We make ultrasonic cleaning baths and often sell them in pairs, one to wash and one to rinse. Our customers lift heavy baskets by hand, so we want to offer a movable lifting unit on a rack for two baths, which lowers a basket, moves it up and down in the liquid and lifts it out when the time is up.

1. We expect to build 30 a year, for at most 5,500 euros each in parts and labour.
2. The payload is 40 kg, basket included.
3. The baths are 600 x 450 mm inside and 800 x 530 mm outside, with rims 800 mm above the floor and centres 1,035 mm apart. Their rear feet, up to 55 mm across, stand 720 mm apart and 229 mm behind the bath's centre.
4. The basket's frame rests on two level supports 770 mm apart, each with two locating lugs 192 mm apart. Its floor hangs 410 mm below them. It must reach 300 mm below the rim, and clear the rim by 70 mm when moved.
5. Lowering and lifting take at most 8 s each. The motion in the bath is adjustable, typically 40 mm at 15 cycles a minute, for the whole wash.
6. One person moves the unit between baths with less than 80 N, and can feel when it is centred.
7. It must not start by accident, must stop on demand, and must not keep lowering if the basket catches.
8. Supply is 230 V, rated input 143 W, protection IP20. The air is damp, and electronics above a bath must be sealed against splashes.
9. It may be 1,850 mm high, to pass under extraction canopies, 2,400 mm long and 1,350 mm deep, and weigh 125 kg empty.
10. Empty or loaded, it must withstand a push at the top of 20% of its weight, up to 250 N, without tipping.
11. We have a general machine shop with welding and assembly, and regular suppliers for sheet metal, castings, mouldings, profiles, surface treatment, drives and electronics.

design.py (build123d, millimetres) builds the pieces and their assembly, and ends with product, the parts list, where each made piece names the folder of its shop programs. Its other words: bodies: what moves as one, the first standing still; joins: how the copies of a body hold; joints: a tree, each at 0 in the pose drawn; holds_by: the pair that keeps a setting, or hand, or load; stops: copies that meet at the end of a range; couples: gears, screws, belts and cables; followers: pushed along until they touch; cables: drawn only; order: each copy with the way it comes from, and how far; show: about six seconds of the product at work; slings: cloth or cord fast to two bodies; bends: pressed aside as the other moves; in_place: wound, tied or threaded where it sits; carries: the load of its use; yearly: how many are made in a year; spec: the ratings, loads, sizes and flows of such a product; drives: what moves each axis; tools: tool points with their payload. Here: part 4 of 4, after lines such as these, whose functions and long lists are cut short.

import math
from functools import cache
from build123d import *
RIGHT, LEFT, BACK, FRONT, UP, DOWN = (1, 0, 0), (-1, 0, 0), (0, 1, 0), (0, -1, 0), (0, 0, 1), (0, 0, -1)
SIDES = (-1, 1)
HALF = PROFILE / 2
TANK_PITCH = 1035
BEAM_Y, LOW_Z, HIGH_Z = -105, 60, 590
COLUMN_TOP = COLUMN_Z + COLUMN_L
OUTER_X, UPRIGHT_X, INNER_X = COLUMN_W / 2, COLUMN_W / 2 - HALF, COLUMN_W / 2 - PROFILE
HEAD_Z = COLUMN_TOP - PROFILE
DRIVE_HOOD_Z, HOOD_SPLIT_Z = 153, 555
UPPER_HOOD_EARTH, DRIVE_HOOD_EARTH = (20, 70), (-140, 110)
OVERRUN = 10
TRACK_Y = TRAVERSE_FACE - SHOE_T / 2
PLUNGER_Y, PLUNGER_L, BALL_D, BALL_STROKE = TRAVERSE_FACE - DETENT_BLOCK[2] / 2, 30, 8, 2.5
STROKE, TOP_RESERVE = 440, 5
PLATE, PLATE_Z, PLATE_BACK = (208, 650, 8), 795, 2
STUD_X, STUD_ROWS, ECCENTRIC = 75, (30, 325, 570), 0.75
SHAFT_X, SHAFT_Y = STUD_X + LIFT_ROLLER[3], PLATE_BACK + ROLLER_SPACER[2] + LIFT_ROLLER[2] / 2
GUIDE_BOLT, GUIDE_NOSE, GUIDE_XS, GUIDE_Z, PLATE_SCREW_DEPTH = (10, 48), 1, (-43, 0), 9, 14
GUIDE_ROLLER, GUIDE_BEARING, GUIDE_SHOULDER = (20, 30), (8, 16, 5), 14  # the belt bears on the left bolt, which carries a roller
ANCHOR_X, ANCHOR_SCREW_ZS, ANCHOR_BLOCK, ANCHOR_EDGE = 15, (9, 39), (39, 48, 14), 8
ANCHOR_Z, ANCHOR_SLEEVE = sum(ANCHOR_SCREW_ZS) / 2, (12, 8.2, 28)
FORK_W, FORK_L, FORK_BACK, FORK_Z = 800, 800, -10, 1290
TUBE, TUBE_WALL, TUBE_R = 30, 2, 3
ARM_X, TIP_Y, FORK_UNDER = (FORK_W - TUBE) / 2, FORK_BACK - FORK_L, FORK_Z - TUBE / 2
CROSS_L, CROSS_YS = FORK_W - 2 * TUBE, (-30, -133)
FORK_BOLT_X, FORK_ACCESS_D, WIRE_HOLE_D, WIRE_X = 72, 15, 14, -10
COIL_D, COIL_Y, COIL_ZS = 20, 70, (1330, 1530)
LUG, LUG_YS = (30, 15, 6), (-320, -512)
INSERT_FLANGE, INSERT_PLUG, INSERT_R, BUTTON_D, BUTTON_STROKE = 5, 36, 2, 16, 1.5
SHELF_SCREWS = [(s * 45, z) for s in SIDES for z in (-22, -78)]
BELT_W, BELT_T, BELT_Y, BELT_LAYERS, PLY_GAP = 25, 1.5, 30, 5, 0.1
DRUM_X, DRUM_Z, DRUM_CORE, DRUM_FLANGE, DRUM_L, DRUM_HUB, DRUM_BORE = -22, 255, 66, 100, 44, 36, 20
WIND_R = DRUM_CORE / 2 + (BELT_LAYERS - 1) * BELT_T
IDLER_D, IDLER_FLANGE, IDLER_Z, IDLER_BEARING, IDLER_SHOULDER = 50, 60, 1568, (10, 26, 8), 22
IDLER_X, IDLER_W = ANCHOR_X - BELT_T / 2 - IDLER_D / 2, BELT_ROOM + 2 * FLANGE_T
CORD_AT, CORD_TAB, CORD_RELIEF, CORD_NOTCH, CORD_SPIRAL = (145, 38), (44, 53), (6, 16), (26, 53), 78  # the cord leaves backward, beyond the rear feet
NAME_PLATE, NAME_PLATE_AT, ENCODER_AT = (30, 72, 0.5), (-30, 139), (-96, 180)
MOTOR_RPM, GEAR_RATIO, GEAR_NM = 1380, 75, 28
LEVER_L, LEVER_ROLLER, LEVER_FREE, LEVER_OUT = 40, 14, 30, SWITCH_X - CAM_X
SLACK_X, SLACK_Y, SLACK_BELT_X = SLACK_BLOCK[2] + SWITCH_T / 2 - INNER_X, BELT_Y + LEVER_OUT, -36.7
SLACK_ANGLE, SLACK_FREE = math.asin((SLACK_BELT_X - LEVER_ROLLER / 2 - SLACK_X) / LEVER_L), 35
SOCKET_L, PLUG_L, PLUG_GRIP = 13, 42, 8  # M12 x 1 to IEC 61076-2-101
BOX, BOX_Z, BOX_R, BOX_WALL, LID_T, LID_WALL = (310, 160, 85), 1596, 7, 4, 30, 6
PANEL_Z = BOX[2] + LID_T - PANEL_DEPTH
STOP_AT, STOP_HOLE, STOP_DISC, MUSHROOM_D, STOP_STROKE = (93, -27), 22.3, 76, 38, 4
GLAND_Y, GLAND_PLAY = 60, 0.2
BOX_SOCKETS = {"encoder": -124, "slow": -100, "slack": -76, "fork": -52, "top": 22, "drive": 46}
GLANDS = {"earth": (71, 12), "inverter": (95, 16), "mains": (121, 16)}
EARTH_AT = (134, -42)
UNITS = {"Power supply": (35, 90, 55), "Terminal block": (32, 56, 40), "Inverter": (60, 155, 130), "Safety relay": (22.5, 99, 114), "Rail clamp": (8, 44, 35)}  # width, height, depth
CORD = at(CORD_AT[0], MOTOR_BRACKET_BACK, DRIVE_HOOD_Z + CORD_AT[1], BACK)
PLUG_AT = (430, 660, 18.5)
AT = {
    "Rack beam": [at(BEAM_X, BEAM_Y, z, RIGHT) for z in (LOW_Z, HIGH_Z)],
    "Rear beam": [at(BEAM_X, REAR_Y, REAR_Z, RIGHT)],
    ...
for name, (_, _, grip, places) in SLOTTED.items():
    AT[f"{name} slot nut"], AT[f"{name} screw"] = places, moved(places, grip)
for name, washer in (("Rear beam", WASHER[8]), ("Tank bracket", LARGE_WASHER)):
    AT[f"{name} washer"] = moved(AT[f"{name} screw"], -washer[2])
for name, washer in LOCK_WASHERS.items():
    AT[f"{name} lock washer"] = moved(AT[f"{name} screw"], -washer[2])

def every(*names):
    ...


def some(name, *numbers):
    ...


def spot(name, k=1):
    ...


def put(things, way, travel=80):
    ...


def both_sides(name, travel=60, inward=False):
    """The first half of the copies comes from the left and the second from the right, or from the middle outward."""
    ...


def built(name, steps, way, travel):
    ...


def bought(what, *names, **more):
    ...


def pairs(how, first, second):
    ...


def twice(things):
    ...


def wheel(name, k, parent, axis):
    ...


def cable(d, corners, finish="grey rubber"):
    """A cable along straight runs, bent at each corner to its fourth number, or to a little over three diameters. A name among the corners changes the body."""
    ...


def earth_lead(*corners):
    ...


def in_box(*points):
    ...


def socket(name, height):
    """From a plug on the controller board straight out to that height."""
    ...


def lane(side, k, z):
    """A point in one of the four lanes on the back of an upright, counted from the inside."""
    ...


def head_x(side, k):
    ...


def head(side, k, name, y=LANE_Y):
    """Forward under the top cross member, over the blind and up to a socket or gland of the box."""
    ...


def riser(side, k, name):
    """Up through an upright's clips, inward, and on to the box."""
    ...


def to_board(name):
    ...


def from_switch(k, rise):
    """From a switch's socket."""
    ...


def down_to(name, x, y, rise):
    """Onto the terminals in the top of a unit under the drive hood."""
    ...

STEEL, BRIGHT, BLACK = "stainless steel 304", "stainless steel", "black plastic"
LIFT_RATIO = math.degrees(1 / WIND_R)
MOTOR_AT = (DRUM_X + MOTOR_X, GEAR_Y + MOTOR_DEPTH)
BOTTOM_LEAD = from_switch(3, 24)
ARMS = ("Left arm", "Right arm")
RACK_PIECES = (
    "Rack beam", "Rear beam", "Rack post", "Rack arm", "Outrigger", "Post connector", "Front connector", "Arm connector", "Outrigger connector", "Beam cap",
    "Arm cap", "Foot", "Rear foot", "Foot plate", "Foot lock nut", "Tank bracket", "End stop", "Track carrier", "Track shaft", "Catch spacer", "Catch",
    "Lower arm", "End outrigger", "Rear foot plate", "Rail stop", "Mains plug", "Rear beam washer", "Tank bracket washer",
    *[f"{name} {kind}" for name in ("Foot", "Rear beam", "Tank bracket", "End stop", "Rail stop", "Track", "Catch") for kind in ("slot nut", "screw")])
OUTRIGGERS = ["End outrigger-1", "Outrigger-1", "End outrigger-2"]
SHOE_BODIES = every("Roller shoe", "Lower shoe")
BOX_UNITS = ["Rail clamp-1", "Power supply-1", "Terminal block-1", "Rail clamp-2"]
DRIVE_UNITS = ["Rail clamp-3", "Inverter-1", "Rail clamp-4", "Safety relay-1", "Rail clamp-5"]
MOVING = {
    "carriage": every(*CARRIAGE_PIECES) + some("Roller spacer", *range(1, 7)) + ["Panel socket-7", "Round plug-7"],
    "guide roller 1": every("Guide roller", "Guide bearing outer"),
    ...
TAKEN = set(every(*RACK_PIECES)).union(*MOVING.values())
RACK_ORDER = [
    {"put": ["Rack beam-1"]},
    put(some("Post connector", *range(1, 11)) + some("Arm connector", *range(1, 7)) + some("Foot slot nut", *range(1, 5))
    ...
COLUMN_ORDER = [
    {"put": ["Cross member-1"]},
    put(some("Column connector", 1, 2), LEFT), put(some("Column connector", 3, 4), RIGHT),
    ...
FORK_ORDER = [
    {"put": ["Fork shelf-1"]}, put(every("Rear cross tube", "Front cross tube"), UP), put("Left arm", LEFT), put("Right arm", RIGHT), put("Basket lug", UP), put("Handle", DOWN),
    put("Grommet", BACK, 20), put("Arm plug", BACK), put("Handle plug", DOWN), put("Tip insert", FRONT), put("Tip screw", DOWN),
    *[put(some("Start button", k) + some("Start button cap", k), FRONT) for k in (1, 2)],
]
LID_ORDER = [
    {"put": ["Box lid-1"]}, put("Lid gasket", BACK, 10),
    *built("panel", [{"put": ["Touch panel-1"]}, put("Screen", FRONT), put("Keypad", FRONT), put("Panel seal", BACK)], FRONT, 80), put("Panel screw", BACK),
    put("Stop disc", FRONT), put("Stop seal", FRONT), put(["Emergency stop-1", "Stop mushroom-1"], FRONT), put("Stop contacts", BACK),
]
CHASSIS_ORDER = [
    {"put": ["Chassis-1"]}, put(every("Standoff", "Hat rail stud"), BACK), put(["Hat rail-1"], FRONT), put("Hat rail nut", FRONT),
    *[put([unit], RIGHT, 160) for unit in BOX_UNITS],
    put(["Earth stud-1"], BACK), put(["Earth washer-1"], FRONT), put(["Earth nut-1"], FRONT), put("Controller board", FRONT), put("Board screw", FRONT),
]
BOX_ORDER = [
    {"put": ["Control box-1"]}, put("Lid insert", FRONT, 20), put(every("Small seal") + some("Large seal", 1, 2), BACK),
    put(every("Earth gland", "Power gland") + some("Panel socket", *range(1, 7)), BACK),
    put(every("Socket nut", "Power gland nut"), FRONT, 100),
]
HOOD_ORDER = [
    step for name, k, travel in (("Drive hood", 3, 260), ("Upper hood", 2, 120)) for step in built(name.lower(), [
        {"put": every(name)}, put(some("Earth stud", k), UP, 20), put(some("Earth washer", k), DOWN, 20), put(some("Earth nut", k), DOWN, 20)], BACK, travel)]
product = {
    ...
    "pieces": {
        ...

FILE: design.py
        **bought("frequency inverter 230 V 250 W, safe torque off, brake relay, with rail clip", "Inverter", material="PC V0", finish=BLACK, grams=800),
        **bought("safety relay 24 V 2 W, two channels, with rail clip", "Safety relay", material="PA6 V0", finish="dark grey plastic", grams=180),
        **bought("end clamp with rail clip", "Rail clamp", material="PA6 V0", finish="dark grey plastic", grams=10),
        **bought("terminal block 250 V with two T2.5 A fuses and earth terminal, with rail clip", "Terminal block", material="PA6 V0", finish="grey plastic", grams=70),
        **bought("mains plug CEE 7/7 250 V 16 A", "Mains plug", material="PVC", finish=BLACK, grams=50),
    },
    "bodies": {"rack": every(*RACK_PIECES), "column": [copy for copy in every(*AT) if copy not in TAKEN], **MOVING},
    "joins": [
        *pairs("clamp", every("Post connector"), 2 * twice(some("Rack post", *range(1, 6)))),
        *pairs("clamp", every("Post connector"), 10 * ["Rack beam-1"] + 10 * ["Rack beam-2"]),
        *pairs("clamp", every("Front connector"), 2 * twice(some("Rack post", 6, 7, 8))),
        *pairs("clamp", every("Front connector"), twice(every("Lower arm", "Rack arm"))),
        *pairs("clamp", every("Arm connector"), twice(every("Lower arm", "Rack arm"))),
        *pairs("clamp", every("Arm connector"), 6 * ["Rack beam-1"] + 6 * ["Rack beam-2"]),
        *pairs("clamp", every("Outrigger connector"), twice(OUTRIGGERS)),
        *pairs("clamp", every("Outrigger connector"), 6 * ["Rack beam-1"]),
        *pairs("clamp", every("Column connector"), twice(twice(every("Cross member")))),
        *pairs("clamp", every("Column connector"), 2 * twice(every("Upright"))),
        *pairs("clamp", every("Cable clip"), 3 * ["Upright-1"] + 3 * ["Upright-2"] + 2 * ["Cross member-2"]),
        *pairs("clamp", BOX_UNITS + DRIVE_UNITS, 4 * ["Hat rail-1"] + 5 * ["Hat rail-2"]),
        *pairs("press", every("Beam cap"), 2 * every("Rack beam", "Rear beam")),
        *pairs("press", every("Arm cap", "Top cap"), every("Lower arm", "Rack arm") + OUTRIGGERS + every("Upright")),
        *pairs("press", every("Arm plug", "Handle plug"), every(*ARMS, "Handle")),
        ["Grommet-1", "Rear cross tube-1", "snap"],
        *pairs("press", every("Shoe pin"), SHOE_BODIES),
        *pairs("press", every("Idler bearing outer", "Guide bearing outer"), twice(every("Idler", "Guide roller"))),
        *pairs("press", every("Lid insert"), 6 * ["Control box-1"]),
        *pairs("press", every("Standoff", "Hat rail stud", "Earth stud"), 7 * ["Chassis-1"] + every("Upper hood", "Drive hood")),
        ["Belt keeper-1", "Idler fork-1", "press"],
        *pairs("glue", every("Screen", "Keypad"), 2 * ["Touch panel-1"]),
        *pairs("glue", every("Name plate", "Stop disc"), every("Gear motor", "Box lid")),
        # Projection welds
        *pairs("weld", every("Box nut"), 4 * ["Box bracket-1"]),
        # TIG welds
        *pairs("weld", twice(every("Rear cross tube", "Front cross tube")), 2 * every(*ARMS)),
        *pairs("weld", every("Basket lug", "Handle"), twice(every(*ARMS)) + every(*ARMS)),
        *pairs("weld", every("Rear cross tube", "Front cross tube"), 2 * ["Fork shelf-1"]),
    ],
    "joints": [
        {"name": "traverse", "type": "slide", "on": "rack", "moves": "column", "at": [0, TRACK_Y, HIGH_Z], "axis": RIGHT,
         "range": [-OVERRUN, TANK_PITCH + OVERRUN], "holds_by": ["Detent ball-1", "Catch-1"]},
        {"name": "lift", "type": "slide", "on": "column", "moves": "carriage", "at": [0, SHAFT_Y, PLATE_Z + STUD_ROWS[1]], "axis": UP, "range": [-STROKE, TOP_RESERVE]},
        {"name": "drum", "type": "hinge", "on": "column", "moves": "drum", "at": spot("Drum"), "axis": FRONT},
        {"name": "idler", "type": "hinge", "on": "column", "moves": "idler", "at": spot("Idler axle"), "axis": FRONT},
        {"name": "blind roller", "type": "hinge", "on": "column", "moves": "blind roller", "at": spot("Blind roller"), "axis": RIGHT},
        *[wheel("Lift roller", k, "carriage", FRONT) for k in range(1, 7)],
        wheel("Guide roller", 1, "carriage", FRONT),
        *[wheel("Shoe roller", k, "column", FRONT) for k in range(1, 5)],
        *[wheel("Wheel", k, "column", UP) for k in range(1, 4)],
        {"name": "detent", "type": "slide", "on": "column", "moves": "detent", "at": spot("Detent ball"), "axis": UP, "range": [-BALL_STROKE, 0]},
        *[{**wheel("Switch lever", k, "column", RIGHT), "range": [0, LEVER_FREE]} for k in (1, 2, 3)],
        {**wheel("Switch lever", 4, "column", BACK), "range": [0, SLACK_FREE], "holds_by": "load"},  # its spring swings it over when the belt goes slack
        *[{"name": f"start {k}", "type": "slide", "on": "carriage", "moves": f"start button cap {k}", "at": spot("Start button", k), "axis": BACK,
           "range": [0, BUTTON_STROKE]} for k in (1, 2)],
        {"name": "emergency stop", "type": "slide", "on": "column", "moves": "stop button", "at": spot("Emergency stop"), "axis": BACK, "range": [0, STOP_STROKE]},
        {"name": "mains", "type": "slide", "on": "column", "moves": "mains button", "at": spot("Mains switch"), "axis": LEFT, "range": [0, BUTTON_STROKE]},
    ],
    "stops": [
        {"joint": "traverse", "at": -OVERRUN, "between": ["End buffer-1", "Rail stop-1"]},
        {"joint": "traverse", "at": TANK_PITCH + OVERRUN, "between": ["End buffer-2", "Rail stop-2"]},
        {"joint": "lift", "at": -STROKE, "between": ["Anchor block-1", "Buffer-1"]},
        {"joint": "lift", "at": TOP_RESERVE, "between": ["Blind bar-1", "Buffer-2"]},
    ],
    "couples": [
        {"follows": "drum", "drive": "lift", "ratio": LIFT_RATIO, "cable": True},
        {"follows": "idler", "drive": "drum", "between": ["Idler-1", "Drum-1"], "belt": "Belt-1"},
        *[{"follows": f"lift roller {k}", "drive": "lift", "between": [f"Lift roller-{k}", f"Lift shaft-{1 + (k > 3)}"], "friction": True} for k in range(1, 7)],
        *[{"follows": f"shoe roller {k}", "drive": "traverse", "between": [f"Shoe roller-{k}", f"Track shaft-{1 + (k > 2)}"], "friction": True} for k in range(1, 5)],
    ],
    "followers": [
        {"joint": "detent", "between": ["Detent ball-1", "Catch-1", "Catch-2"], "toward": 1},
        *[{"joint": f"switch lever {k}", "between": [f"Switch lever-{k}", f"Cam-{k}"], "toward": 1} for k in (1, 2)],
        {"joint": "switch lever 3", "between": ["Switch lever-3", "Cam-2"], "toward": -1},
    ],
    # The belt is fast to the drum, not to the column that carries the drum
    "slings": [["Belt-1", "column", "carriage"], ["Blind-1", "blind roller", "carriage"]],
    "bends": [["Belt-1", "Guide roller-1"], ["Belt-1", "Switch lever-4"]],
    "drives": [{"joint": "lift", "by": ["Gear motor-1", "Gear motor shaft-1"], "rated": round(1000 * GEAR_NM / WIND_R), "peak": round(1500 * GEAR_NM / WIND_R),
                "speed": round(6 * MOTOR_RPM / GEAR_RATIO / LIFT_RATIO), "brake": True}],
    "tools": [{"on": "Left arm-1", "at": [0, sum(LUG_YS) / 2, FORK_Z + TUBE / 2], "payload_kg": 40}],
    "carries": [{"on": every(*ARMS), "newtons": 400}],
    # Rails: 230 V 0.62 A from the cord, through the fuses and the two-pole mains switch, to the power supply and, by its own cable, to the inverter (1.5 A peak);
    #   24 V 1.5 A from the power supply to the controller board, and from there to the panel, the sensors and, by the drive cable, the safety relay; 5 V 30 mA on the board.
    # The inverter and the safety relay stand under the drive hood, with 50 free above and below. The closed box sheds its 9 W through its walls, at about 12 K over the room.
    # Motor (0.7 A, 1.1 A peak): the inverter, by the motor cable. Brake (24 V 0.5 A): a pair in that cable, fed through the safety relay and the inverter's brake relay,
    #   and switched by the board's Q1. The inverter takes speed and direction from the board over the bus, and stops if the bus is silent for 0.2 s.
    # Limits, by wire: the top switch feeds the inverter's "up" enable; the slack-belt and bottom switches, in series, feed its "down" enable. Each opens to stop.
    # Encoder, slow-down, top and slack-belt switch: the board's inputs, each by its own cable. Start buttons and their lights: the board, by the fork cable.
    # Emergency stop: two channels in the drive cable to the safety relay, which opens the inverter's safe-torque-off inputs and the brake's 24 V.
    # Earth: from the cord's terminal to the chassis, to the inverter and the motor by their cables, and to the top cross member; from there by a lead to each upright,
    #   to the upper hood and, by a core of the fork cable, to the fork; from the left upright to the drive hood.
    # A signal cable is drawn in one run through its plugs and sockets, and the leads' ring lugs are left out
    "cables": [
        {"d": BELT_T, "finish": "black rubber", "through": [
            ["carriage", [ANCHOR_X, BELT_Y, PLATE_Z + ANCHOR_Z + ANCHOR_SLEEVE[0] / 2], UP], ["column", [ANCHOR_X, BELT_Y, IDLER_Z], UP],
            ["column", [IDLER_X, BELT_Y, IDLER_Z + ANCHOR_X - IDLER_X], LEFT], ["column", [2 * IDLER_X - ANCHOR_X, BELT_Y, IDLER_Z], DOWN],
            ["carriage", [GUIDE_XS[0] + (GUIDE_ROLLER[0] + BELT_T) / 2, BELT_Y, PLATE_Z + GUIDE_Z], [-0.05, 0, -1]],
            ["column", [DRUM_X - WIND_R - BELT_T / 2, BELT_Y, DRUM_Z], [-0.05, 0, -1]], ["drum", [DRUM_X, BELT_Y, DRUM_Z - WIND_R], RIGHT]]},
        # The cord is 3 m long from its gland and trails on the floor; only its first metre is drawn
        cable(7.5, ["rack", PLUG_AT, (100, PLUG_AT[1], 4), (100, 570, 4), "column", (CORD_AT[0], 490, 4), *[(CORD_AT[0], y, CORD.position.Z) for y in (320, 170)],
                    (CORD_AT[0], 170, 380), lane(1, 3, 530), *riser(1, 3, "mains"), *in_box((GLANDS["mains"][0], GLAND_Y, 34), (104, 24, 34))], "black rubber"),
        cable(7.5, [*down_to("Inverter", 15, 150, 55)[::-1], lane(1, 2, 530), *riser(1, 2, "inverter"), *in_box((GLANDS["inverter"][0], GLAND_Y, 34), (90, 24, 34))], "black rubber"),
        cable(6, [*down_to("Safety relay", 0, 110, 85)[::-1], lane(1, 1, 530), *riser(1, 1, "drive"), *to_board("drive")], "black rubber"),
        cable(5, [*down_to("Safety relay", 0, 160, 55)[::-1], *down_to("Inverter", -15, 160, 27)], "black rubber"),
        cable(8, [(spot("Inverter")[0], MOTOR_AT[1], spot("Inverter")[2] - UNITS["Inverter"][1] / 2), (spot("Inverter")[0], MOTOR_AT[1], 182),
                  (MOTOR_AT[0] - 66, MOTOR_AT[1], 182), (MOTOR_AT[0] - 66, MOTOR_AT[1], 345)], "black rubber"),
        cable(5, [*[(DRUM_X + ENCODER_AT[0], MOTOR_AT[1], z) for z in (DRUM_Z + ENCODER_AT[1] + SOCKET_L, 500)], lane(-1, 3, 535), *riser(-1, 3, "encoder"), *to_board("encoder")]),
        cable(5, [*from_switch(1, 20), lane(-1, 2, 1070), *riser(-1, 2, "slow"), *to_board("slow")]),
        cable(5, [*from_switch(2, 20), lane(1, 0, 1110), *riser(1, 0, "top"), *to_board("top")]),
        cable(5, [*BOTTOM_LEAD, lane(1, 0, BOTTOM_LEAD[1][2]), lane(1, 0, 530), *down_to("Inverter", -15, 130, 55)], "black rubber"),
        cable(5, [*from_switch(4, 15), *head(-1, 1, "slack", SLACK_Y), *to_board("slack")]),
        # The fork cable is coiled between the carriage's plug and the head, 200 long at rest and 640 stretched; its turns are drawn as one sleeve
        cable(5, ["carriage", (ARM_X, TIP_Y + 19, FORK_Z), (ARM_X, CROSS_YS[0], FORK_Z), (WIRE_X, CROSS_YS[0], FORK_Z), (WIRE_X, COIL_Y, FORK_Z), (WIRE_X, COIL_Y, COIL_ZS[0] - 10),
                  "column", (head_x(-1, 0), COIL_Y, COIL_ZS[1] + 10), *head(-1, 0, "fork", COIL_Y), *to_board("fork")], "black rubber"),
        cable(COIL_D, ["carriage", (WIRE_X - 2, COIL_Y, COIL_ZS[0]), "column", (head_x(-1, 0) + 2, COIL_Y, COIL_ZS[1])], "black rubber"),
        cable(3.5, ["carriage", *[(s * ARM_X, y, FORK_Z - 4.5) for s, y in ((1, TIP_Y + 19), (1, CROSS_YS[0]), (-1, CROSS_YS[0]), (-1, TIP_Y + 19))]]),
        *[cable(2, in_box((x, 5, 53.5), (x, y, z), (131, y, z)), f"{colour} rubber")
          for x, y, z, colour in ((104, 12, 61, "brown"), (98, 18, 61, "blue"), (92, 12, 67, "brown"), (86, 18, 67, "blue"))],
        earth_lead(*in_box((104, -32, 30), (104, EARTH_AT[1], 30), (*EARTH_AT, 30), (*EARTH_AT, BOX_WALL + 12))),
        earth_lead(*in_box((82, 24, 20), (82, 50, 20), (GLANDS["earth"][0], GLAND_Y, 20), (GLANDS["earth"][0], GLAND_Y, -60)),
                   (GLANDS["earth"][0], -30, HEAD_Z + HALF), (GLANDS["earth"][0], -9, HEAD_Z + HALF)),
        *[earth_lead((-20 + s * 7, 64, HEAD_Z + HALF), (s * (UPRIGHT_X - 7), 64, HEAD_Z + HALF)) for s in SIDES],
        earth_lead((-13, 67, HEAD_Z + HALF), (60, 72, HEAD_Z + 15), (60, 72, HEAD_Z + 40), (UPPER_HOOD_EARTH[0], 70, HEAD_Z + 36), (*UPPER_HOOD_EARTH, COLUMN_TOP - 12)),
        earth_lead((-UPRIGHT_X, 69, 450), (-UPRIGHT_X, 190, 450), (-UPRIGHT_X, 190, 525), (*DRIVE_HOOD_EARTH, 525), (*DRIVE_HOOD_EARTH, HOOD_SPLIT_Z - 12)),
        earth_lead("carriage", (SHELF_SCREWS[2][0], 16, FORK_UNDER + SHELF_SCREWS[2][1]), (SHELF_SCREWS[2][0], 30, FORK_UNDER + SHELF_SCREWS[2][1]),
                   (SHELF_SCREWS[2][0], 30, FORK_Z), (SHELF_SCREWS[2][0] - 14, 6, FORK_Z), (WIRE_X + 8, 4, FORK_Z)),
        cable(3.5, in_box((86, -32, 22), (86, -64, 22), (62, -64, 22), (62, -49, 22))),
        cable(3.5, socket("supply", 40) + in_box((-40, -63, 40), (50, -63, 40), (50, -49, 40))),
        cable(4, socket("panel", PANEL_Z - 30)),
        cable(3, in_box((STOP_AT[0], -7, 80), (STOP_AT[0], 30, 80), (BOX_SOCKETS["drive"] + 3, GLAND_Y, 80), (BOX_SOCKETS["drive"] + 3, GLAND_Y, 8)), "yellow rubber"),
    ],

    # The countersunk screws, set screws and domed nuts go in with thread locker. The eccentric studs are set against their shaft before they are tightened,
    # and the lower shoes by their eccentric bushes once the column is on its track. The slot nuts are slid in here, but can be rolled in from the front too.
    "order": [
        *RACK_ORDER,
        *built("column", COLUMN_ORDER, LEFT, 900),
        put("Rail stop", BACK), put("Rail stop screw", BACK), put("End stop", FRONT, 40), put("End stop screw", FRONT, 50),
        put("Catch spacer", FRONT), put("Catch", FRONT), put("Catch screw", DOWN),
        *built("fork", FORK_ORDER, FRONT, 80),
        put(some("Bracket bolt", 1, 2, 3, 4), FRONT, 40), put(some("Bracket nut", 1, 2, 3, 4), BACK, 30),
        put("Fork strut", FRONT), put(some("Bracket bolt", 5, 6), FRONT, 40), put(some("Bracket nut", 5, 6), BACK, 30),
        put("Fork bolt", UP), put("Fork nut", DOWN, 20),
        *built("blind", [{"put": ["Blind axle-1", "Blind roller-1"]}, *both_sides("Blind holder", 30), put("Blind set screw", FRONT)], FRONT, 60),
        put("Holder screw", FRONT), {"put": ["Blind-1"], "in_place": "wound"}, put("Blind strip", FRONT), put("Strip screw", FRONT),
        *built("box bracket", [{"put": ["Box bracket-1"]}, put("Box nut", BACK, 20)], FRONT, 60),
        put("Box bracket lock washer", FRONT, 40), put("Box bracket screw", FRONT, 40),
        put("Screw seal", FRONT, 20), *built("box", BOX_ORDER, FRONT, 60), put(some("Round plug", *range(1, 7)), BACK, 20),
        *built("chassis", CHASSIS_ORDER, FRONT, 120), put("Box screw", FRONT, 100),
        put(["Large seal-3"], RIGHT), put(["Mains switch-1", "Mains switch cap-1"], RIGHT), put("Mains switch nut", LEFT, 30),
        *built("lid", LID_ORDER, FRONT, 80), put("Lid screw", FRONT),
        *HOOD_ORDER, *both_sides("Hood lock washer", 30), *both_sides("Hood screw", 30),
        put("Mains plug", UP),
    ],
    "show": [
        {"move": {"start 1": BUTTON_STROKE, "start 2": BUTTON_STROKE}, "seconds": 0.3},
        {"move": {"lift": -STROKE + 5}, "seconds": 1.4},  # both buttons are held all the way down
        {"move": {"start 1": 0, "start 2": 0}, "seconds": 0.3},
        *[{"move": {"lift": -STROKE + z}, "seconds": 0.35} for z in (45, 5, 45, 5)],
        {"move": {"lift": 0}, "seconds": 1.3},
        {"move": {"traverse": TANK_PITCH}, "seconds": 1.4},
        {"move": {"start 1": BUTTON_STROKE, "start 2": BUTTON_STROKE}, "seconds": 0.3},
        {"move": {"lift": -STROKE + 5}, "seconds": 1.2},
        {"move": {"start 1": 0, "start 2": 0}, "seconds": 0.3},
    ],
    "spec": {"grams": 100000, "size": [None, None, 1679], "volts": 230, "watts": 143, "ip": 20,
             "loads": [{"on": arm, "newtons": 200, "way": DOWN, "at": [s * ARM_X, sum(LUG_YS) / 2, FORK_Z + TUBE / 2]} for s, arm in zip(SIDES, every(*ARMS))]},
}
